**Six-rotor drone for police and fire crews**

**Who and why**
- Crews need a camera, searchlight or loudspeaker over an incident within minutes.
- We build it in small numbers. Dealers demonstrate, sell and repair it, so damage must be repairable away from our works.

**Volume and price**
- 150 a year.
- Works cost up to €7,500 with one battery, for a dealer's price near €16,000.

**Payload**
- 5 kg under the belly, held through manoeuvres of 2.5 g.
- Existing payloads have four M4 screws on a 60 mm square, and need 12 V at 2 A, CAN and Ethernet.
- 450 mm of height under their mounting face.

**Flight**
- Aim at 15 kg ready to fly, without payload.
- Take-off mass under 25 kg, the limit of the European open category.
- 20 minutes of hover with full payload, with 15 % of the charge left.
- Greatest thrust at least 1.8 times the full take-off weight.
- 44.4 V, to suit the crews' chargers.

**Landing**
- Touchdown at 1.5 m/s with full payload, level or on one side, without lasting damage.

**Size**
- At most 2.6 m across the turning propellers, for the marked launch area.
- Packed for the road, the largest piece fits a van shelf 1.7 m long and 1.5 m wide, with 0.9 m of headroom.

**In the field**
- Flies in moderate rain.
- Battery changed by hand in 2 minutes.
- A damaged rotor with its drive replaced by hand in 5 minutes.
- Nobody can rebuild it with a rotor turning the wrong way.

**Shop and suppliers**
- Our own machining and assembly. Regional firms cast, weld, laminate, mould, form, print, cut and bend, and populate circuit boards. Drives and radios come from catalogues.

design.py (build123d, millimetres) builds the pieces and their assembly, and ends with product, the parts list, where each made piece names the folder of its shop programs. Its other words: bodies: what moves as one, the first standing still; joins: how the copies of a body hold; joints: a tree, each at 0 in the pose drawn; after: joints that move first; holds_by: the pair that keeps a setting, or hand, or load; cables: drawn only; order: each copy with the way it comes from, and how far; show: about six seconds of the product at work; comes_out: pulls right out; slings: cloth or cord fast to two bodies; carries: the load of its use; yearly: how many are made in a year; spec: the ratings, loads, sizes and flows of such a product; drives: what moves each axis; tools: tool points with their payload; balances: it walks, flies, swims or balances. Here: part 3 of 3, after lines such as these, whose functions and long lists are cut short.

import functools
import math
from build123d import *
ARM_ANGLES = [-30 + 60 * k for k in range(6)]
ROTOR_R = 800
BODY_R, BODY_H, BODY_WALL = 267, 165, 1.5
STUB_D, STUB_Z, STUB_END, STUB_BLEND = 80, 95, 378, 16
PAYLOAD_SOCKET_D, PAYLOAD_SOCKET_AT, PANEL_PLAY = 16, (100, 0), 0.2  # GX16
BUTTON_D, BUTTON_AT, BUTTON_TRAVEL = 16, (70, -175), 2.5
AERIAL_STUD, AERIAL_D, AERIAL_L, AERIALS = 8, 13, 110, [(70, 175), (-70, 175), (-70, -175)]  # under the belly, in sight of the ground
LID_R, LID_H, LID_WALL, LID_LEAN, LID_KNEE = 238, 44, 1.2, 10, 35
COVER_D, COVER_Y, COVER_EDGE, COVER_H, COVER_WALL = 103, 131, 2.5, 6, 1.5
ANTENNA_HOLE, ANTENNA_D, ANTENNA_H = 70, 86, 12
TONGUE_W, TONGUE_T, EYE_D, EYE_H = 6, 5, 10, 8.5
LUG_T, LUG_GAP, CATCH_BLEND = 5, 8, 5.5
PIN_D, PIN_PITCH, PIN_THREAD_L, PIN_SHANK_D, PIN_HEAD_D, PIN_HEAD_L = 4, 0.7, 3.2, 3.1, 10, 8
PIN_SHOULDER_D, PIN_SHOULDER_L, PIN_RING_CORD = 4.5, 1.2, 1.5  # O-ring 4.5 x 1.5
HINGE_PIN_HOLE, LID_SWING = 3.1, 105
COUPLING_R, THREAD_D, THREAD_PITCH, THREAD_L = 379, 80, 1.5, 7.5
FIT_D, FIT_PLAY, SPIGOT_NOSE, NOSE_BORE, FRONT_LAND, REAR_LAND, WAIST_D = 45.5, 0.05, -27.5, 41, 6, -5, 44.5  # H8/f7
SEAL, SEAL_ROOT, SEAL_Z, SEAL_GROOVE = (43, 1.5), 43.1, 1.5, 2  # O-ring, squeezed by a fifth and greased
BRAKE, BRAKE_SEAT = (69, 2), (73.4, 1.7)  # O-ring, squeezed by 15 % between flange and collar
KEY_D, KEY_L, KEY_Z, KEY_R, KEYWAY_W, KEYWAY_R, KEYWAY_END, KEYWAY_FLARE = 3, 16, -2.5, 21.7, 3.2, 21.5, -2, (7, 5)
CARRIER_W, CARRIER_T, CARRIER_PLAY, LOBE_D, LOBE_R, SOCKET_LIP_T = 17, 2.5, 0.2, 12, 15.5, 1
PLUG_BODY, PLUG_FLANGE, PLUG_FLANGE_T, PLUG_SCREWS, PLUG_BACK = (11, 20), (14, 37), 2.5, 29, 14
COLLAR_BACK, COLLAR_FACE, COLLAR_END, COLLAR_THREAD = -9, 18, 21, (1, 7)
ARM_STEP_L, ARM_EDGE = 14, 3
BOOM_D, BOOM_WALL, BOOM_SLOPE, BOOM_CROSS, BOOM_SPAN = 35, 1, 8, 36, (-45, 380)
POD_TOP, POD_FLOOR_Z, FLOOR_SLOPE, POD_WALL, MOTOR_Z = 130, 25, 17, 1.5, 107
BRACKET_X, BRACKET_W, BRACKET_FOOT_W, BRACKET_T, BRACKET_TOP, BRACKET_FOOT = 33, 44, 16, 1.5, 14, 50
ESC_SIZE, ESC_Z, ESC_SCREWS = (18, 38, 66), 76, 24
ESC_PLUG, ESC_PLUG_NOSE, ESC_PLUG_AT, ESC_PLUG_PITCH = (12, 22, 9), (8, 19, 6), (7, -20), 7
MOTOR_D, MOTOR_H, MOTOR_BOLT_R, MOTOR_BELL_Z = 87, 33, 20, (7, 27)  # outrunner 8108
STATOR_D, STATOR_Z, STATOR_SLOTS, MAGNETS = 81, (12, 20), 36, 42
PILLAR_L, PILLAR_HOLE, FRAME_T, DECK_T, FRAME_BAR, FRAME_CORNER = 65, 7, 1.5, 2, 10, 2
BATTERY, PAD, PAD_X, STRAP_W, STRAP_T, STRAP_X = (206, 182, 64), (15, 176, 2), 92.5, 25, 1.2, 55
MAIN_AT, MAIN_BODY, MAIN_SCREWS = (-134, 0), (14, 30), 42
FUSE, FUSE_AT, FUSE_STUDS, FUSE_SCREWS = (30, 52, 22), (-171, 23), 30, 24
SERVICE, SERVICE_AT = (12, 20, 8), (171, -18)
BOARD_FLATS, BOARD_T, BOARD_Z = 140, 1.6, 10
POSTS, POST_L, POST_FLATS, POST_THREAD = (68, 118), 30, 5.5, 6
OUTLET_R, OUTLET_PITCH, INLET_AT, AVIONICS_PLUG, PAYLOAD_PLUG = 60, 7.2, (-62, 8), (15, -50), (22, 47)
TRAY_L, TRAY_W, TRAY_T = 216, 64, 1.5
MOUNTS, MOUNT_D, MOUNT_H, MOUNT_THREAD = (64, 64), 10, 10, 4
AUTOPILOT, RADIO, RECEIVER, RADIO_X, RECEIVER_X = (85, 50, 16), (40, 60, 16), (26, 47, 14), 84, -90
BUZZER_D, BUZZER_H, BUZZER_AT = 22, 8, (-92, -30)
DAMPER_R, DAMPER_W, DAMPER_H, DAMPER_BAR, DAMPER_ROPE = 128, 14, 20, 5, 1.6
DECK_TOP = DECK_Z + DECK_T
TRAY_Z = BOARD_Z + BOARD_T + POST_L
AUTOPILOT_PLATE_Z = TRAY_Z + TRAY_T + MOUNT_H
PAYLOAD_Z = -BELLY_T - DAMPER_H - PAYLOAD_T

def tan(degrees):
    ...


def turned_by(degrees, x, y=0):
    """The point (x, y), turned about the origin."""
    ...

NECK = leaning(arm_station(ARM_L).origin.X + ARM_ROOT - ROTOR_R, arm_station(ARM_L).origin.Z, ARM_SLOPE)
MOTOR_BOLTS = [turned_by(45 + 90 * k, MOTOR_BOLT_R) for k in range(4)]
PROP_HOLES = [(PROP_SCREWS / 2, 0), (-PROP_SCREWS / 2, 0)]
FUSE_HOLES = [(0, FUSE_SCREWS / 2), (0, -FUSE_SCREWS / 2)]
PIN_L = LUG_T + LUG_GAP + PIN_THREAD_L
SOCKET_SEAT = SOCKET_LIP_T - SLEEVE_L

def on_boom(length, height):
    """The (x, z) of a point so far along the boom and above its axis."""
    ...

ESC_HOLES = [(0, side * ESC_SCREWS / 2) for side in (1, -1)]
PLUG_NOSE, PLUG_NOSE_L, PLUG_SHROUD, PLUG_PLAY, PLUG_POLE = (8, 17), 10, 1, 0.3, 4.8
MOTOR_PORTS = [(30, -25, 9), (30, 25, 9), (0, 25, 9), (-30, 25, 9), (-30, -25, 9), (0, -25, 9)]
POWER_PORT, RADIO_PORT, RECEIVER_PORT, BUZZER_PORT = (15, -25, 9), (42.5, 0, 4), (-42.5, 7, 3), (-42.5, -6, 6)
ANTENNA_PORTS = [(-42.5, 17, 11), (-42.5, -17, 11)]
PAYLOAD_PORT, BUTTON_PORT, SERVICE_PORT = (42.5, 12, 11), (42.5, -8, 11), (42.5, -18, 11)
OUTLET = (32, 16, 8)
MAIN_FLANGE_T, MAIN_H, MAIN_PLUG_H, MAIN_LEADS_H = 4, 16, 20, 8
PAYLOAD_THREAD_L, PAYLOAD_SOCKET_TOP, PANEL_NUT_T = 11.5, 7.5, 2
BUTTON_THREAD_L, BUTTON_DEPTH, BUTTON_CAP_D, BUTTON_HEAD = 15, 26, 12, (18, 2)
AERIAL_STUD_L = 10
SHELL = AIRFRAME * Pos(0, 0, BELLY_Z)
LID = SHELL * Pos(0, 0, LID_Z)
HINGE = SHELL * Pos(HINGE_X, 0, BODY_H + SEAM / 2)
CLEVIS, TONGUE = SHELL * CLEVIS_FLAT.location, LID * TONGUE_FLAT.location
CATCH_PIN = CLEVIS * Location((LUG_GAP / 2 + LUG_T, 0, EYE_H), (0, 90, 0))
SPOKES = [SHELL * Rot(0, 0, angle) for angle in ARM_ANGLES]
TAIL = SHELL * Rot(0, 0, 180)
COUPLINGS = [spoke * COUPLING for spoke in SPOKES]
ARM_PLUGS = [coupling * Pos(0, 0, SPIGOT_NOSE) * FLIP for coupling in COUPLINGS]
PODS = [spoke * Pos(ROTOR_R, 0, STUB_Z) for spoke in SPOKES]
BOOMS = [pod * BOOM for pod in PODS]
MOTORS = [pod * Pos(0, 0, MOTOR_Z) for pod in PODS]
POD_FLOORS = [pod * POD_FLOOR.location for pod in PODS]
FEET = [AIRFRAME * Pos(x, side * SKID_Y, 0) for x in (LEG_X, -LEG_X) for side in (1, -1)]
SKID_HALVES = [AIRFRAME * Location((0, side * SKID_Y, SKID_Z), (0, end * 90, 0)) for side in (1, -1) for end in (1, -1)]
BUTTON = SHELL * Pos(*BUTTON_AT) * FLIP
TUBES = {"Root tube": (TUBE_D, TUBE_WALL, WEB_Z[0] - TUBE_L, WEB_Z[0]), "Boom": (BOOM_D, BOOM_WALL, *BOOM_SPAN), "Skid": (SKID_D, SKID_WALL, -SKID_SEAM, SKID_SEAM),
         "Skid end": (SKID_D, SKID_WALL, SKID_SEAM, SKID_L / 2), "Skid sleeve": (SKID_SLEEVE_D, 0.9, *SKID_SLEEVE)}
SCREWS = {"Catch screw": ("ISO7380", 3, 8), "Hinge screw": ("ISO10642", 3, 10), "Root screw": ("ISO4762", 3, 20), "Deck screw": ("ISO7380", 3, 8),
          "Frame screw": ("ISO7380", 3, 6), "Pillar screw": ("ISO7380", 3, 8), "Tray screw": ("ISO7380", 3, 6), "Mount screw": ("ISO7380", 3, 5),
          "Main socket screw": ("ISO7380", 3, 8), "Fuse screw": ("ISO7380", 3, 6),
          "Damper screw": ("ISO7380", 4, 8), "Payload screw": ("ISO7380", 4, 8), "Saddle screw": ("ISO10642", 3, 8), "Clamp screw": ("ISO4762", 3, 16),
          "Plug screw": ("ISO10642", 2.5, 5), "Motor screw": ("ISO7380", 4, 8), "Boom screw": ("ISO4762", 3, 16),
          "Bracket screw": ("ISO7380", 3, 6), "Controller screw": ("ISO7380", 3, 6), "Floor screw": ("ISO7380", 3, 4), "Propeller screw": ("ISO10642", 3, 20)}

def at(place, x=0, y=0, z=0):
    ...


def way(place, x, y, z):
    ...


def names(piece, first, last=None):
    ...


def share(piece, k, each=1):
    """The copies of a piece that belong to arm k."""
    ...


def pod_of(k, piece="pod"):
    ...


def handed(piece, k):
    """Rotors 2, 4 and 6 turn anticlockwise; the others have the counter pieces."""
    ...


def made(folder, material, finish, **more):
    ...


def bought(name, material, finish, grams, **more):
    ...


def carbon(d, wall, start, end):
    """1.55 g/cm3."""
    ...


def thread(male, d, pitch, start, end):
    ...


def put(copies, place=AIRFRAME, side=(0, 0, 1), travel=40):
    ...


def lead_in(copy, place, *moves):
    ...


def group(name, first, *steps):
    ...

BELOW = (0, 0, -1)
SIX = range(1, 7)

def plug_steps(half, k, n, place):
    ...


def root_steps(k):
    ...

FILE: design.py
def arm_steps(k):
    """The arm's leads hang on its plug, and are pushed through with the controller's plug ahead."""
    coupling, pod, boom, floor = COUPLINGS[k - 1], PODS[k - 1], BOOMS[k - 1], POD_FLOORS[k - 1]
    motor = [*share("Motor base", k), *share("Motor stator", k), *share("Outer ring", k, 2), *share("Inner ring", k, 2), *share("Motor bell", k)]
    neck = pod * NECK.location
    return [group(f"arm {k}", handed("Spigot", k), put(f"O ring-{k}", coupling, travel=45), put(f"Seal-{k}", coupling, BELOW, 45),
                  put(f"Collar-{k}", coupling, travel=70), put(f"Arm-{k}", coupling, travel=50), put(f"Boom-{k}", boom, travel=BOOM_SPAN[1]),
                  plug_steps("Arm plug", k, k + 6, ARM_PLUGS[k - 1]), put(f"@Arm plug {k}", coupling, BELOW, 20),
                  {"put": [pod_of(k)], "path": [way(neck, 0, 0, ARM_STEP_L + 1), way(boom, 0, 0, 100)]},
                  group(f"drive {k}", f"Motor plate-{k}", put(share("Bracket nut", k, 2), travel=10), put(motor), put(share("Motor screw", k, 4), pod, BELOW, 10)),
                  put(f"@drive {k}", travel=90), put(share("Boom clamp", k, 2), boom, (-1, 0, 0), 60), put(share("Boom screw", k, 4), boom, (-1, 0, 0), 20),
                  group(f"controller {k}", f"Controller bracket-{k}", put(share("Floor nut", k, 2), floor, travel=10),
                        put(f"Speed controller-{k}", pod, (1, 0, 0)), put(share("Controller screw", k, 2), pod, (-1, 0, 0), 10)),
                  put(f"@controller {k}", pod, BELOW, 110), put(share("Bracket screw", k, 2), pod, BELOW, 10),
                  *[lead_in(plug, pod, (0, side * (ESC_PLUG_NOSE[2] + 0.5), 0), (0, 0, -60)) for plug, side in zip(share("Controller plug", k, 2), (1, -1))],
                  put(f"Pod floor-{k}", floor, BELOW, 10), put(share("Floor screw", k, 2), floor, BELOW, 10)),
            put(f"@arm {k}", coupling, travel=70)]


def rotor_steps(k):
    return [put(pod_of(k, "cap"), travel=25), put(handed("Propeller", k), travel=25), put(f"Hub disc-{k}", travel=10), put(share("Propeller screw", k, 2), travel=25)]


def hoop_steps(n):
    return [group(f"hoop {n}", f"Leg-{n}", put(share("Foot", n, 2), side=BELOW)),
            put(f"@hoop {n}", side=BELOW), put(share("Leg clamp", n, 4), side=BELOW), put(share("Clamp screw", n, 8), side=BELOW)]


def skid_steps(n):
    half = SKID_HALVES[n - 1]
    return [group(f"skid end {n}", f"Skid end-{n}", put(f"Skid sleeve-{n}", half, BELOW, 50), put(f"End plug-{n}", half, travel=20)),
            put(f"@skid end {n}", half, travel=80)]


ORDER = [
    {"put": ["Body-1"]},
    lead_in("Backing plate-1", SHELL, (-70, 0, -10), (0, 0, 60)), lead_in("Wall bracket-1", TAIL, (-26, 0, 0), (-12, 0, 6), (-32, 0, 0), (0, 0, 180)),
    group("belly", "Belly plate-1", put(names("Leg saddle", 1, 8), side=BELOW), put(names("Saddle screw", 1, 16), travel=15)),
    put("@belly", side=BELOW), put(names("Board post", 1, 4), travel=180),
    put(["Payload socket-1", "Buzzer-1"], travel=180), put("Socket nut-1", side=BELOW, travel=15),
    put(["Button barrel-1", "Safety button-1"], side=BELOW), put(names("Aerial", 1, 3), side=BELOW), put(["Button nut-1", *names("Aerial nut", 1, 3)], travel=180),
    put(names("Damper", 1, 4), side=BELOW), put(names("Damper screw", 1, 4), travel=180),
    group("board", "Power board-1", put([*names("Outlet", 1, 6), *names("Outlet fuse", 1, 6)], travel=10)), put("@board", travel=180), put(names("Post", 1, 4), travel=180),
    group("avionics", "Tray-1", put(names("Mount", 1, 4), travel=10), put("Autopilot plate-1", travel=10), put(names("Mount screw", 1, 4), travel=10),
          put(names("Mount screw", 5, 8), side=BELOW, travel=10), put(["Autopilot-1", "Radio-1", "Receiver-1"])),
    put("@avionics", travel=150), put(names("Tray screw", 1, 4), travel=150),
    group("frame", "Frame plate-1", put(names("Root saddle", 1, 12)), put([*names("Frame screw", 1, 12), *names("Pillar", 1, 12)], side=BELOW, travel=10)),
    put("@frame", travel=180), put(names("Pillar screw", 1, 12), side=BELOW, travel=15),
    group("payload", "Payload plate-1", put(names("Payload nut", 1, 4), travel=10)), put("@payload", side=BELOW), put(names("Payload screw", 1, 4), side=BELOW),
    *hoop_steps(1), *hoop_steps(2),
    put(names("Skid", 1, 2), side=(1, 0, 0), travel=450), *[step for n in range(1, 5) for step in skid_steps(n)],
    *[step for k in SIX for step in root_steps(k)], put(names("Root clamp", 1, 12), travel=100), put(names("Root screw", 1, 24), travel=100),
    group("deck", "Deck-1", put(names("Main socket nut", 1, 2), side=BELOW, travel=10), put(names("Battery stop", 1, 2)),
          put(names("Stop rivet", 1, 4), side=BELOW, travel=12), put([*names("Battery pad", 1, 2), *names("Stop pad", 1, 2)]), put("Fuse-1"),
          put(names("Fuse screw", 1, 2), side=BELOW, travel=10)),
    put("@deck", travel=100), put(names("Deck screw", 1, 24), travel=100),
    # The board's two leads and the service lead come up round the deck's edge
    put(["Main socket-1", "Service socket-1"], travel=100), put(names("Main socket screw", 1, 2), travel=100),
    put("Catch clevis-1", CLEVIS), put(names("Catch screw", 1, 4), CLEVIS, travel=10),
    put("Body leaf-1"), put(names("Hinge screw", 1, 2)), lead_in("Hinge nut-1", SHELL, (0, 0, -8), (40, 0, 0), (0, 0, 30)),
    lead_in("Hinge nut-2", SHELL, (0, 0, -8), (40, 0, 0), (0, 0, 30)),
    put("Gasket-1"),
    *[step for k in SIX for step in arm_steps(k)],
    *[step for k in SIX for step in rotor_steps(k)],
    put("Battery-1", travel=100), {"put": names("Strap", 1, 2), "in_place": "wound"}, put("Main plug-1", travel=100),
    group("lid", "Lid-1", put(names("Antenna cover", 1, 2), travel=10), put([*names("Antenna", 1, 2), "Stay eye-1"], side=BELOW, travel=50),
          lead_in("Backing plate-2", LID, (-20, 0, -8), (0, 0, -40)),
          put("Catch tongue-1", TONGUE), put(names("Catch screw", 5, 8), TONGUE, travel=10),
          group("lid ring", "Lid ring-1", put("Lid leaf-1", side=BELOW, travel=15), put(names("Hinge screw", 3, 4), side=BELOW, travel=15),
                put(names("Hinge nut", 3, 4), travel=10)),
          put("@lid ring", side=BELOW, travel=20)),
    put("@lid"), put("Hinge pin-1", side=(0, 1, 0), travel=45), {"put": ["Stay-1"], "in_place": "threaded"},
    group("catch pin", "Catch pin-1", put("Pin ring-1", CATCH_PIN, BELOW, 20)), put("@catch pin", CATCH_PIN, travel=20),
]

JOINS = [
    # On primed faces: elastic polyurethane wherever nylon meets metal or carbon, else epoxy
    *[[f"{piece}-1", "Body-1", "glue"] for piece in ("Belly plate", "Backing plate", "Wall bracket")], ["Backing plate-2", "Lid-1", "glue"], ["Lid ring-1", "Lid-1", "glue"],
    *[[a, b, "glue"] for k in SIX for a, b in ((handed("Socket", k), f"Root tube-{k}"), (handed("Socket", k), "Body-1"), (f"Plug carrier-{k}", handed("Socket", k)),
                                               (f"Boom-{k}", handed("Spigot", k)), (f"Arm-{k}", handed("Spigot", k)), (f"Plug carrier-{k + 6}", handed("Spigot", k)),
                                               (f"Arm-{k}", f"Boom-{k}"), (pod_of(k), f"Arm-{k}"))],
    *[[f"Foot-{n}", other, "glue"] for n in range(1, 5) for other in (f"Leg-{(n + 1) // 2}", f"Skid-{2 - n % 2}")],
    *[[f"Skid sleeve-{n}", other, "glue"] for n in range(1, 5) for other in (f"Skid end-{n}", f"Skid-{(n + 1) // 2}")],
    *[[f"Antenna cover-{n}", "Lid-1", "glue"] for n in (1, 2)], ["Stay eye-1", "Lid-1", "glue"],
    ["Autopilot-1", "Autopilot plate-1", "glue"], *[[f"{piece}-1", "Tray-1", "glue"] for piece in ("Radio", "Receiver")],
    ["Buzzer-1", "Body-1", "glue"], ["Gasket-1", "Body-1", "glue"], ["Service socket-1", "Deck-1", "glue"],
    *[[f"{piece}-{n}", other, "glue"] for piece, other in (("Battery pad", "Deck-1"), ("Antenna", "Lid-1")) for n in (1, 2)],
    *[[f"Stop pad-{n}", f"Battery stop-{n}", "glue"] for n in (1, 2)],
    *[[f"Payload nut-{n}", "Payload plate-1", "press"] for n in range(1, 5)],
    *[[f"Main socket nut-{n}", "Deck-1", "press"] for n in (1, 2)],
    *[[nut, f"{sheet}-{k}", "press"] for name, sheet in (("Bracket nut", "Motor plate"), ("Floor nut", "Controller bracket"))
      for k in SIX for nut in share(name, k, 2)],
    *[[f"Strap-{n}", other, "tie"] for n in (1, 2) for other in ("Battery-1", "Deck-1")], ["Stay-1", "Deck-1", "tie"], ["Stay-1", "Stay eye-1", "tie"],

    *[[key, handed("Socket", k), "press"] for k in SIX for key in share("Key", k, 2)],
    ["Hinge pin-1", "Body leaf-1", "press"],
    *[[f"End plug-{n}", f"Skid end-{n}", "press"] for n in range(1, 5)],
    *[[f"{half}-{n}", f"Leg-{(n + 3) // 4}", "clamp"] for half in ("Leg clamp", "Leg saddle") for n in range(1, 9)],
    *[[half, f"Root tube-{k}", "clamp"] for k in SIX for half in (*share("Root saddle", k, 2), *share("Root clamp", k, 2))],
    *[[half, f"Boom-{k}", "clamp"] for k in SIX for half in (f"Motor plate-{k}", *share("Boom clamp", k, 2))],
    *[[f"{piece}-{k}", "Power board-1", "solder"] for piece in ("Outlet", "Outlet fuse") for k in SIX],
]


def route(place, path, radius, body="airframe"):
    """Points and directions along a path whose corners are rounded."""
    points = [Vector(point) for point in path]
    ways = [(b - a).normalized() for a, b in zip(points, points[1:])]
    through = [(points[0], ways[0])]
    for corner, before, after in zip(points[1:], ways, ways[1:]):
        turn = before.get_angle(after)
        run = radius * tan(turn / 2)
        middle = (corner + (after - before).normalized() * (math.hypot(radius, run) - radius), (before + after).normalized())
        through += [(corner - before * run, before), *[middle] * (turn > 45), (corner + after * run, after)]
    return [[body, at(place, *point), way(place, *direction)] for point, direction in [*through, (points[-1], ways[-1])]]


def cable(d, colour, *routes):
    return {"d": d, "finish": f"{colour} rubber", "through": [point for stretch in routes for point in stretch]}


def port(place, x=0, y=0):
    """A port of the autopilot in the shell's frame, or a point so far off it."""
    return (place[0] + x, place[1] + y, place[2] + AUTOPILOT_PLATE_Z + TRAY_T)


POLES = [("red", 1), ("black", -1)]
BOARD_TOP = BOARD_Z + BOARD_T


def arm_cables(k):
    """The leads rise from the board inside the frame, and run through root tube and boom. Two phases change places with the rotor's hand."""
    spoke, pod, throttle = SPOKES[k - 1], PODS[k - 1], MOTOR_PORTS[k - 1]
    receptacle, plug = COUPLING_R + SOCKET_SEAT + CARRIER_T - PLUG_BACK, COUPLING_R + SPIGOT_NOSE + PLUG_BACK - ROTOR_R
    outlet, level = OUTLET_R - 3 + OUTLET[0], BOARD_TOP + OUTLET[2] / 2
    plug_x, plug_y = BRACKET_X + BRACKET_T / 2 + ESC_PLUG_AT[0] - ESC_PLUG[0] / 2, ESC_SIZE[1] / 2 + ESC_PLUG[2] / 2

    def plug_z(side):
        return ESC_Z + ESC_PLUG_AT[1] + side * ESC_PLUG_PITCH

    def along_arm(side):
        """Side by side at the plug, and one above the other at the controller."""
        (x0, z0), (x1, z1), y = on_boom(0, 0), on_boom(BOOM_SPAN[1] + 2, 2 + side * 6), side * PLUG_POLE
        return route(pod, [(plug, y, 0), (x0, y, z0), (x1, 7, z1), (plug_x - 7, plug_y, plug_z(side)), (plug_x, plug_y, plug_z(side))], 11)

    def supply(side):
        y, rise = side * OUTLET_PITCH / 2, outlet + 14
        return route(spoke, [(outlet, y, level), (rise, y, level), (rise, side * PLUG_POLE, STUB_Z), (receptacle, side * PLUG_POLE, STUB_Z)], 12)

    def phase(side):
        x, y = 22 + 5 * side, -plug_y - 7 + 3.5 * side
        return route(pod, [(plug_x, -plug_y, plug_z(side)), (x, y, plug_z(side)), (x, y, MOTOR_Z + STATOR_Z[0] - 2.5)], 7.5)

    signal = [(*turned_by(ARM_ANGLES[k - 1], r), STUB_Z) for r in (outlet + 6, receptacle)]
    return [*[cable(3.4, colour, supply(side)) for colour, side in POLES],
            cable(2.2, "white", route(SHELL, [port(throttle), port(throttle, y=math.copysign(20, throttle[1])), *signal], 9)),
            *[cable(3.4, colour, along_arm(side)) for colour, side in POLES], cable(2.2, "white", along_arm(0)),
            *[cable(2.5, colour, phase(side)) for colour, side in zip(("blue", "yellow", "black") if k % 2 else ("yellow", "blue", "black"), (1, 0, -1))]]


def antenna_cable(side):
    """Runs aft under the lid, hangs in a loop that pays out as the lid opens, and goes down behind the deck and in between the rear tubes."""
    # Stuck-on clips hold both ends of the loop; they aren't drawn
    end, z = ANTENNA_PORTS[side < 0], LID_H - LID_WALL - ANTENNA_H / 2
    return cable(3, "black", route(LID, [(-ANTENNA_D / 2, side * COVER_Y, z), (-130, side * COVER_Y, z), (-185, side * 70, z - 6), (-185, side * 50, z - 6)], 25, "lid"),
                 route(SHELL, [(-170, side * 35, 200), (-135, side * 35, 200), (-135, side * 56, 140), (-205, side * 56, 140), (-205, side * 50, STUB_Z),
                               (-120, end[1], STUB_Z), port(end, x=-30), port(end)], 15))


def main_lead(colour, *path):
    """8 AWG."""
    return cable(6, colour, route(SHELL, path, 20))


def to_board(x, y, side):
    """From a terminal on the deck, round its tail edge and down to the board's inlet."""
    inlet = (INLET_AT[0], side * INLET_AT[1])
    return [(x, y, LUG_Z), (-225, y, LUG_Z), (-225, y, 33), (*inlet, 33), (*inlet, BOARD_TOP)]


def receiver_core(colour, y):
    """Signal, 5 V or ground of the receiver's flat lead."""
    x, z = RECEIVER_X + RECEIVER[0] / 2, TRAY_Z + 12
    return cable(1.2, colour, route(SHELL, [port(RECEIVER_PORT, y=y), port(RECEIVER_PORT, -10, y), (x + 6, RECEIVER_PORT[1] + y, z), (x, RECEIVER_PORT[1] + y, z)], 12))


def aerial_cable(aerial, *path):
    return cable(2, "black", route(SHELL, [(*aerial, AERIAL_STUD_L), (*aerial, RF_Z), *[(x, y, RF_Z) for x, y in path]], 12))


def from_payload(y, x, z, end, radius):
    """From the payload socket, up in front of the radio, to a port."""
    return route(SHELL, [(PAYLOAD_SOCKET_AT[0] + 3, y, BODY_WALL + PAYLOAD_SOCKET_TOP), (PAYLOAD_SOCKET_AT[0] + 3, y, 26), (x, end[1], 26), (x, end[1], z), end], radius)


LUG_Z, RF_Z = DECK_TOP + MAIN_LEADS_H, TRAY_Z + TRAY_T + 7
MAIN_TAIL, MAIN_PLUS, MAIN_MINUS = MAIN_AT[0] - MAIN_BODY[0] / 2, MAIN_AT[1] + INLET_AT[1], MAIN_AT[1] - INLET_AT[1]
CABLES = [
    *[main_lead(colour, (-BATTERY[0] / 2, y, DECK_TOP + 58), (MAIN_AT[0], y, DECK_TOP + 58), (MAIN_AT[0], y, DECK_TOP + MAIN_H + MAIN_PLUG_H))
      for colour, y in (("red", MAIN_PLUS), ("black", MAIN_MINUS))],
    main_lead("red", (MAIN_TAIL, MAIN_PLUS, LUG_Z), (FUSE_AT[0] + FUSE[0] / 2, FUSE_AT[1] - FUSE_STUDS / 2, LUG_Z)),
    main_lead("red", *to_board(FUSE_AT[0] - FUSE[0] / 2, FUSE_AT[1] + FUSE_STUDS / 2, 1)), main_lead("black", *to_board(MAIN_TAIL, MAIN_MINUS, -1)),
    *[lead for k in SIX for lead in arm_cables(k)],
    cable(3, "grey", route(SHELL, [(*AVIONICS_PLUG, BOARD_TOP), (*AVIONICS_PLUG, port(POWER_PORT)[2]), port(POWER_PORT)], 15)),
    cable(3.5, "grey", route(SHELL, [(*PAYLOAD_PLUG, BOARD_TOP), (*PAYLOAD_PLUG, 28), (*PAYLOAD_SOCKET_AT, 28),
                                     (*PAYLOAD_SOCKET_AT, BODY_WALL + PAYLOAD_SOCKET_TOP)], 14)),
    cable(2.5, "grey", route(SHELL, [port(RADIO_PORT), port(RADIO_PORT, x=5), (RADIO_X - RADIO[0] / 2 - 5, 0, TRAY_Z + 13),
                                     (RADIO_X - RADIO[0] / 2, 0, TRAY_Z + 13)], 12)),
    *[receiver_core(colour, 1.3 * side) for colour, side in (("white", 1), ("red", 0), ("black", -1))],
    cable(1.5, "grey", route(SHELL, [port(BUZZER_PORT), port(BUZZER_PORT, x=-15), (*BUZZER_AT, port(BUZZER_PORT)[2]), (*BUZZER_AT, BODY_WALL + BUZZER_H)], 10)),
    antenna_cable(1), antenna_cable(-1),
    aerial_cable(AERIALS[0], (48, 88), (RADIO_X - 12, 52), (RADIO_X - 12, RADIO[1] / 2)),
    *[aerial_cable(AERIALS[n], (-48, side * 88), (RECEIVER_X + 8, side * 55), (RECEIVER_X + 8, side * RECEIVER[1] / 2)) for n, side in ((1, 1), (2, -1))],
    cable(2.5, "grey", from_payload(2, 116, port(PAYLOAD_PORT)[2], port(PAYLOAD_PORT), 8)),
    cable(3, "blue", from_payload(-2, 128, RF_Z, (RADIO_X + RADIO[0] / 2, -6, RF_Z), 9)),
    cable(2, "grey", route(SHELL, [(*BUTTON_AT, BUTTON_DEPTH), (*BUTTON_AT, 56), (55, -75, 56), (68, -36, port(BUTTON_PORT)[2]), port(BUTTON_PORT, x=25), port(BUTTON_PORT)], 9)),
    cable(3, "grey", route(SHELL, [port(SERVICE_PORT), port(SERVICE_PORT, x=35), (120, SERVICE_AT[1], STUB_Z), (195, SERVICE_AT[1], STUB_Z),
                                   (195, SERVICE_AT[1], DECK_TOP + SERVICE[2] / 2), (SERVICE_AT[0] + SERVICE[0] / 2, SERVICE_AT[1], DECK_TOP + SERVICE[2] / 2)], 12)),
]

MOTOR = "brushless outrunner motor 8108, 100 KV, 12S, 30 A, two bearings 6902"
CONTROLLER = "brushless speed controller 12S 60 A, potted, with its two keyed plugs; limits set to 27 A and 3200 rpm, locked to one direction"
COUPLING_PLUG = "polarised blind-mate panel connector, shrouded, with floating contacts: 2 x 30 A and 4 for signals"
MAIN_PLUG = "anti-spark battery connector 150 A"
BUTT_HINGE = "stainless butt hinge 40 x 60 x 2 with a removable pin"
SAFETY_BUTTON = "panel push button 16 mm, momentary, flush, 3 A, lit 5 V"
CATCH_OPEN, CATCH_OUT = [round(travel / PIN_PITCH) * 360 for travel in (PIN_L - LUG_T, PIN_L + 0.5)]
WHITE, RED, BLUE, BLACK = "#f4f4f4 paint", "#ee1519 paint", "#1f6ffa paint", "black anodised"
SHEET, PLATE, STRONG = "aluminium 5052-H32", "aluminium 6061-T6", "aluminium 7075-T6"

product = {
    "name": "Hexacopter with a shell body and plug-in arms",
    "yearly": 150,
    "pieces": {
        "Body": made("body", "PA6", WHITE),
        "Wall bracket": made("wall_bracket", SHEET, BLACK),
        "Frame plate": made("frame_plate", PLATE, BLACK),
        "Root saddle": made("root_saddle", PLATE, BLACK),
        "Root clamp": made("root_clamp", PLATE, BLACK),
        "Deck": made("deck", PLATE, BLACK),
        "Battery stop": made("battery_stop", SHEET, BLACK),
        "Battery pad": made("battery_pad", "rubber", "black rubber"),
        "Stop pad": made("stop_pad", "rubber", "black rubber"),
        "Power board": made("power_board", "FR4", "green"),
        "Tray": made("tray", PLATE, BLACK),
        "Autopilot plate": made("autopilot_plate", PLATE, BLACK),
        "Belly plate": made("belly_plate", STRONG, BLACK),
        "Payload plate": made("payload_plate", PLATE, BLACK),
        "Leg": made("leg", PLATE, BLACK),
        "Leg clamp": made("tube_clamp", PLATE, BLACK),
        "Leg saddle": made("leg_saddle", PLATE, BLACK),
        "Foot": made("foot", "PA6", "black plastic"),
        **{name: made(folder, STRONG, "grey anodised", threads=[thread(True, THREAD_D, THREAD_PITCH, (0, 0, 0), (0, 0, THREAD_L))])
           for name, folder in (("Socket", "socket"), ("Counter socket", "counter_socket"))},
        "Spigot": made("spigot", STRONG, "grey anodised"),
        "Counter spigot": made("counter_spigot", STRONG, "grey anodised"),
        "Collar": made("collar", PLATE, "aluminium", threads=[thread(False, THREAD_D, THREAD_PITCH, *[(0, 0, z) for z in COLLAR_THREAD])]),
        "Plug carrier": made("plug_carrier", PLATE, BLACK),
        "Arm": made("arm", "PA6", WHITE),
        "Boom clamp": made("tube_clamp", PLATE, BLACK),
        "Nose pod": made("pod", "PA6", RED),
        "Pod": made("pod", "PA6", WHITE),
        "Motor plate": made("motor_plate", PLATE, BLACK),
        "Controller bracket": made("controller_bracket", SHEET, BLACK),
        "Pod floor": made("pod_floor", SHEET, BLACK),
        "Nose cap": made("cap", SHEET, RED),
        "Cap": made("cap", SHEET, BLUE),
        "Hub disc": made("hub_disc", PLATE, "dark grey anodised"),
        "Gasket": made("gasket", "foam", "dark grey foam"),
        "Lid": made("lid", "ASA", WHITE),
        "Lid ring": made("lid_ring", "ASA", "white plastic"),
        "Antenna cover": made("antenna_cover", "PA12", BLUE),
        "Catch clevis": made("catch_clevis", STRONG, "aluminium",
                             threads=[thread(False, PIN_D, PIN_PITCH, (side * LUG_GAP / 2, 0, EYE_H), (side * (LUG_GAP / 2 + LUG_T), 0, EYE_H)) for side in (1, -1)]),
        "Catch tongue": made("catch_tongue", STRONG, "aluminium"),
        "Catch pin": made("catch_pin", "stainless steel 303", "stainless steel", threads=[thread(True, PIN_D, PIN_PITCH, (0, 0, -PIN_L), (0, 0, PIN_THREAD_L - PIN_L))]),
        "Backing plate": made("backing_plate", PLATE, BLACK),

        **{name: carbon(*sizes) for name, sizes in TUBES.items()},
        **{name: bought(BUTT_HINGE, "stainless steel 304", "stainless steel", grams) for name, grams in (("Body leaf", 20), ("Lid leaf", 19), ("Hinge pin", 2))},
        "Motor base": bought(MOTOR, "aluminium 7075", BLACK, 28, threads=[thread(False, 4, 0.7, (x, y, 0), (x, y, 5)) for x, y in MOTOR_BOLTS]),
        "Motor stator": bought(MOTOR, "copper on silicon steel", "copper", 122),
        "Outer ring": bought(MOTOR, "bearing steel", "steel", 11),
        "Inner ring": bought(MOTOR, "bearing steel", "steel", 5),
        "Motor bell": bought(MOTOR, "aluminium and steel", "grey anodised", 90,
                             threads=[thread(False, 3, 0.5, (x, y, MOTOR_H), (x, y, MOTOR_H - 8)) for x, y in PROP_HOLES]),
        **{name: bought(f"carbon propeller 30 x 10.5, {hand}, balanced, with a solid hub", "carbon laminate on foam", "#242424 plastic", 97)
           for name, hand in (("Propeller", "anticlockwise"), ("Counter propeller", "clockwise"))},
        "Speed controller": bought(CONTROLLER, "aluminium", "dark grey paint", 73, threads=[thread(False, 3, 0.5, (0, y, z), (6, y, z)) for y, z in ESC_HOLES]),
        "Controller plug": bought(CONTROLLER, "nylon", "yellow plastic", 4),
        "Receptacle": bought(COUPLING_PLUG, "nylon", "yellow plastic", 9),
        "Arm plug": bought(COUPLING_PLUG, "nylon", "yellow plastic", 9),
        "Battery": bought("lithium polymer battery pack 12S 44.4 V 22 Ah, with protection and thermistor", "lithium polymer", "dark blue plastic", 5000),
        "Strap": bought("hook-and-loop battery strap 25 x 600", "fabric", "orange fabric", 12),
        "Stay": bought("polyester webbing strap 12 wide with a loop at each end, 1 kN", "fabric", "black fabric", 4),
        "Stay eye": bought("bond-on strap eye 30 x 30, 250 N", "ASA", "white plastic", 2.5),
        "Main socket": bought(MAIN_PLUG, "nylon", "yellow plastic", 18),
        "Main plug": bought(MAIN_PLUG, "nylon", "yellow plastic", 16),
        "Fuse": bought("bolt-in MIDI fuse 150 A 58 V in its holder, with two M5 studs and a hinged cover", "copper and nylon", "black plastic", 40,
                       threads=[thread(False, 3, 0.5, (x, y, 0), (x, y, 6)) for x, y in FUSE_HOLES]),
        "Service socket": bought("USB-C extension socket", "plastic", "black plastic", 4),
        "Outlet": bought("XT60 board socket with plug, 60 A", "nylon", "yellow plastic", 7),
        "Outlet fuse": bought("miniature blade fuse 30 A 58 V in its board holder", "nylon", "green plastic", 3),
        "Payload socket": bought("round panel socket GX16, 8 female contacts, 5 A", "zinc", "nickel", 12,
                                 threads=[thread(True, PAYLOAD_SOCKET_D, 1, (0, 0, 0), (0, 0, -PAYLOAD_THREAD_L))]),
        "Button barrel": bought(SAFETY_BUTTON, "stainless steel 304", "stainless steel", 13.7, threads=[thread(True, BUTTON_D, 1, (0, 0, 0), (0, 0, -BUTTON_THREAD_L))]),
        "Safety button": bought(SAFETY_BUTTON, "stainless steel 304", "stainless steel", 2.3),
        "Aerial": bought("panel-mount whip aerial 2.4 GHz, 110 long, with a coaxial lead", "TPU and brass", "black plastic", 12,
                         threads=[thread(True, AERIAL_STUD, 1, (0, 0, 0), (0, 0, AERIAL_STUD_L))]),
        **{name: bought(f"thin panel nut M{d} x 1", "brass", "nickel", grams, threads=[thread(False, d, 1, (0, 0, 0), (0, 0, PANEL_NUT_T))])
           for name, d, grams in (("Socket nut", PAYLOAD_SOCKET_D, 1.4), ("Button nut", BUTTON_D, 1.4), ("Aerial nut", AERIAL_STUD, 0.9))},
        "Autopilot": bought("flight controller 5 V 2 W, cased, with gyroscopes, accelerometers and barometer", "plastic", "orange plastic", 59),
        "Radio": bought("data and video radio 5 V 4 W", "aluminium", "aluminium", 55),
        "Receiver": bought("radio control receiver 5 V", "plastic", "black plastic", 17),
        "Buzzer": bought("piezo buzzer 5 V", "plastic", "black plastic", 3),
        "Antenna": bought("satellite receiver with patch antenna and compass, 5 V", "plastic", "black plastic", 40),
        "Damper": bought("wire-rope isolator, 20 high, M4, 12 N/mm", "aluminium and stainless steel", "aluminium", 7,
                         threads=[thread(False, 4, 0.7, (0, 0, z), (0, 0, z + DAMPER_BAR)) for z in (0, DAMPER_H - DAMPER_BAR)]),
        "Mount": bought("silicone gel mount 10 x 10 M3, two tapped holes", "silicone", "blue rubber", 2,
                        threads=[thread(False, 3, 0.5, (0, 0, 0), (0, 0, MOUNT_THREAD)), thread(False, 3, 0.5, (0, 0, MOUNT_H), (0, 0, MOUNT_H - MOUNT_THREAD))]),
        **{name: bought(f"male-female hexagon standoff M3 x {length} + 6, 5.5 across flats, {metal}", metal, "aluminium", grams,
                        threads=[thread(True, 3, 0.5, (0, 0, -0.75), (0, 0, -POST_THREAD)), thread(False, 3, 0.5, (0, 0, length), (0, 0, length - POST_THREAD))])
           for name, length, metal, grams in (("Board post", BOARD_Z, "aluminium", 0.7), ("Post", POST_L, "aluminium", 2), ("Pillar", PILLAR_L, STRONG, 4.8))},
        "End plug": bought("ribbed rubber end plug for a bore of 23 to 24", "rubber", "black rubber", 4),
        "Key": {"bought": f"ISO2338 {KEY_D}x{KEY_L}", "finish": "stainless steel"},
        "Stop rivet": bought("closed-end blind rivet 3.2 x 9.5, dome head, grip 3 to 5", "aluminium AlMg5", "aluminium", 0.36, set=True),
        **{name: {"bought": "CLINCH M3"} for name in ("Main socket nut", "Bracket nut", "Floor nut")},
        "Payload nut": {"bought": "CLINCH M4"},
        **{name: {"bought": f"ORING {bore}x{cord}"} for name, (bore, cord) in (("O ring", BRAKE), ("Seal", SEAL))},
        "Pin ring": {"bought": f"ORING {PIN_SHOULDER_D}x{PIN_RING_CORD}"},
        "Hinge nut": {"bought": "ISO10511 M3"},
        **{name: {"bought": f"{standard} M{d}x{length}", "material": "stainless steel 304",
                  "finish": "blackened steel" if name in ("Propeller screw", "Clamp screw", "Saddle screw") else "stainless steel"}
           for name, (standard, d, length) in SCREWS.items()},
    },
    "bodies": {
        "airframe": ["Body-1"],
        **{f"rotor {k}": [f"Motor bell-{k}", *share("Inner ring", k, 2), pod_of(k, "cap"), handed("Propeller", k), f"Hub disc-{k}", *share("Propeller screw", k, 2)]
           for k in SIX},
        **{f"collar {k}": [f"Collar-{k}"] for k in SIX},
        "lid": ["Lid-1", "Lid ring-1", "Lid leaf-1", "Catch tongue-1", "Backing plate-2", *names("Catch screw", 5, 8), *names("Hinge screw", 3, 4),
                *names("Hinge nut", 3, 4), *names("Antenna cover", 1, 2), *names("Antenna", 1, 2), "Stay eye-1"],
        "catch pin": ["Catch pin-1", "Pin ring-1"],
        "button": ["Safety button-1"],
    },
    "joins": JOINS,

    "joints": [
        *[{"name": f"rotor {k}", "type": "hinge", "on": "airframe", "moves": f"rotor {k}", "at": at(MOTORS[k - 1], z=MOTOR_H / 2),
           "axis": [0, 0, -1 if k % 2 else 1]} for k in SIX],
        *[{"name": f"collar {k}", "type": "screw", "on": "airframe", "moves": f"collar {k}", "at": at(COUPLINGS[k - 1]), "axis": way(COUPLINGS[k - 1], 0, 0, 1),
           "pitch": THREAD_PITCH, "range": [0, 4.5 * 360], "comes_out": True, "holds_by": [f"Collar-{k}", f"O ring-{k}"]} for k in SIX],
        {"name": "catch", "type": "screw", "on": "airframe", "moves": "catch pin", "at": at(CATCH_PIN), "axis": way(CATCH_PIN, 0, 0, 1), "pitch": PIN_PITCH,
         "range": [0, CATCH_OUT], "comes_out": True, "holds_by": ["Catch clevis-1", "Pin ring-1"]},
        {"name": "lid", "type": "hinge", "on": "airframe", "moves": "lid", "at": at(HINGE), "axis": way(HINGE, 0, -1, 0), "range": [0, LID_SWING],
         "after": {"catch": CATCH_OPEN}, "holds_by": "hand"},
        {"name": "button", "type": "slide", "on": "airframe", "moves": "button", "at": at(BUTTON, z=BUTTON_HEAD[1]), "axis": [0, 0, 1], "range": [0, BUTTON_TRAVEL]},
    ],
    "slings": [["Stay-1", "airframe", "lid"]],
    # 0.095 N m per ampere: 1.6 N m at 17 A, 2.5 N m at 27 A. Each rotor lifts 36 N in hover (2270 rpm, 1.2 N m) and 72 N at 3200 rpm:
    # twice the take-off weight of 22 kg in all.
    "drives": [{"joint": f"rotor {k}", "by": [f"Motor stator-{k}", f"Motor bell-{k}"], "rated": 1.6, "peak": 2.5, "speed": 3200 * 6, "brake": False} for k in SIX],
    "tools": [{"on": "Payload plate-1", "at": at(SHELL, z=PAYLOAD_Z), "payload_kg": 5}],
    "balances": True,
    "carries": [{"on": ["Payload plate-1"], "newtons": 50}],
    # Rails and leads:
    #   44.4 V, 48 A in hover and 136 A at most: battery, main plug (150 A, the isolator), 8 AWG pair, fuse (150 A), shunt of the power board, six outlets.
    #   Each outlet, 23 A at most: fuse (30 A), 14 AWG pair, coupling plug (30 A), 14 AWG pair, plug, speed controller (60 A), plug, three phase leads, motor (27 A).
    #   The controllers' limits of 27 A and 3200 rpm keep to these currents at full throttle, on a full pack too.
    #   5 V, 2 A, from the board's first regulator: autopilot, and from its ports radio, receiver, buzzer, the button's lamp and both antennas.
    #   12 V, 2 A, from the second regulator: payload socket. Its other contacts take CAN from the autopilot, and Ethernet video to the radio.
    #   Throttle: a twisted pair from the autopilot through each coupling to its speed controller. The motors have no encoder and no brake.
    #   Links: a coaxial lead from the radio to its aerial, and two from the receiver to its pair. USB: from the autopilot to the service socket.
    #   Stop: the transmitter's kill switch comes in by the receiver, and the autopilot cuts all six throttles. They are also dead from power-up
    #   until the safety button under the belly is pressed, after the lid is shut, and dead again at its next press; its lamp shows which.
    #   The small plugs at the ends of signal leads and the fuse's ring lugs aren't drawn
    "cables": CABLES,
    "order": ORDER,
    "show": [
        {"move": {"catch": CATCH_OPEN}, "seconds": 0.4}, {"move": {"lid": LID_SWING}, "seconds": 1.2}, {"move": {"lid": 0}, "seconds": 1},
        {"move": {"catch": 0}, "seconds": 0.4},
        {"move": {f"collar {k}": 3 * 360 for k in SIX}, "seconds": 0.4}, {"move": {f"collar {k}": 0 for k in SIX}, "seconds": 0.4},
        {"move": {"button": BUTTON_TRAVEL}, "seconds": 0.1}, {"move": {"button": 0}, "seconds": 0.1},
        {"move": {f"rotor {k}": 6 * 360 for k in SIX}, "seconds": 3.5, "steady": True},
    ],
    # The loads are the payload at 2.5 g, one rotor's greatest thrust, and a foot's share of a touchdown on one skid.
    "spec": {"grams": 15000, "volts": 44.4,
             "loads": [{"on": "Payload plate-1", "newtons": 125}, {"on": "Motor plate-1", "newtons": 72, "way": [0, 0, 1], "at": at(MOTORS[0])},
                       {"on": "Foot-1", "newtons": 560, "way": [0, 0, 1], "at": at(FEET[0])}]},
}
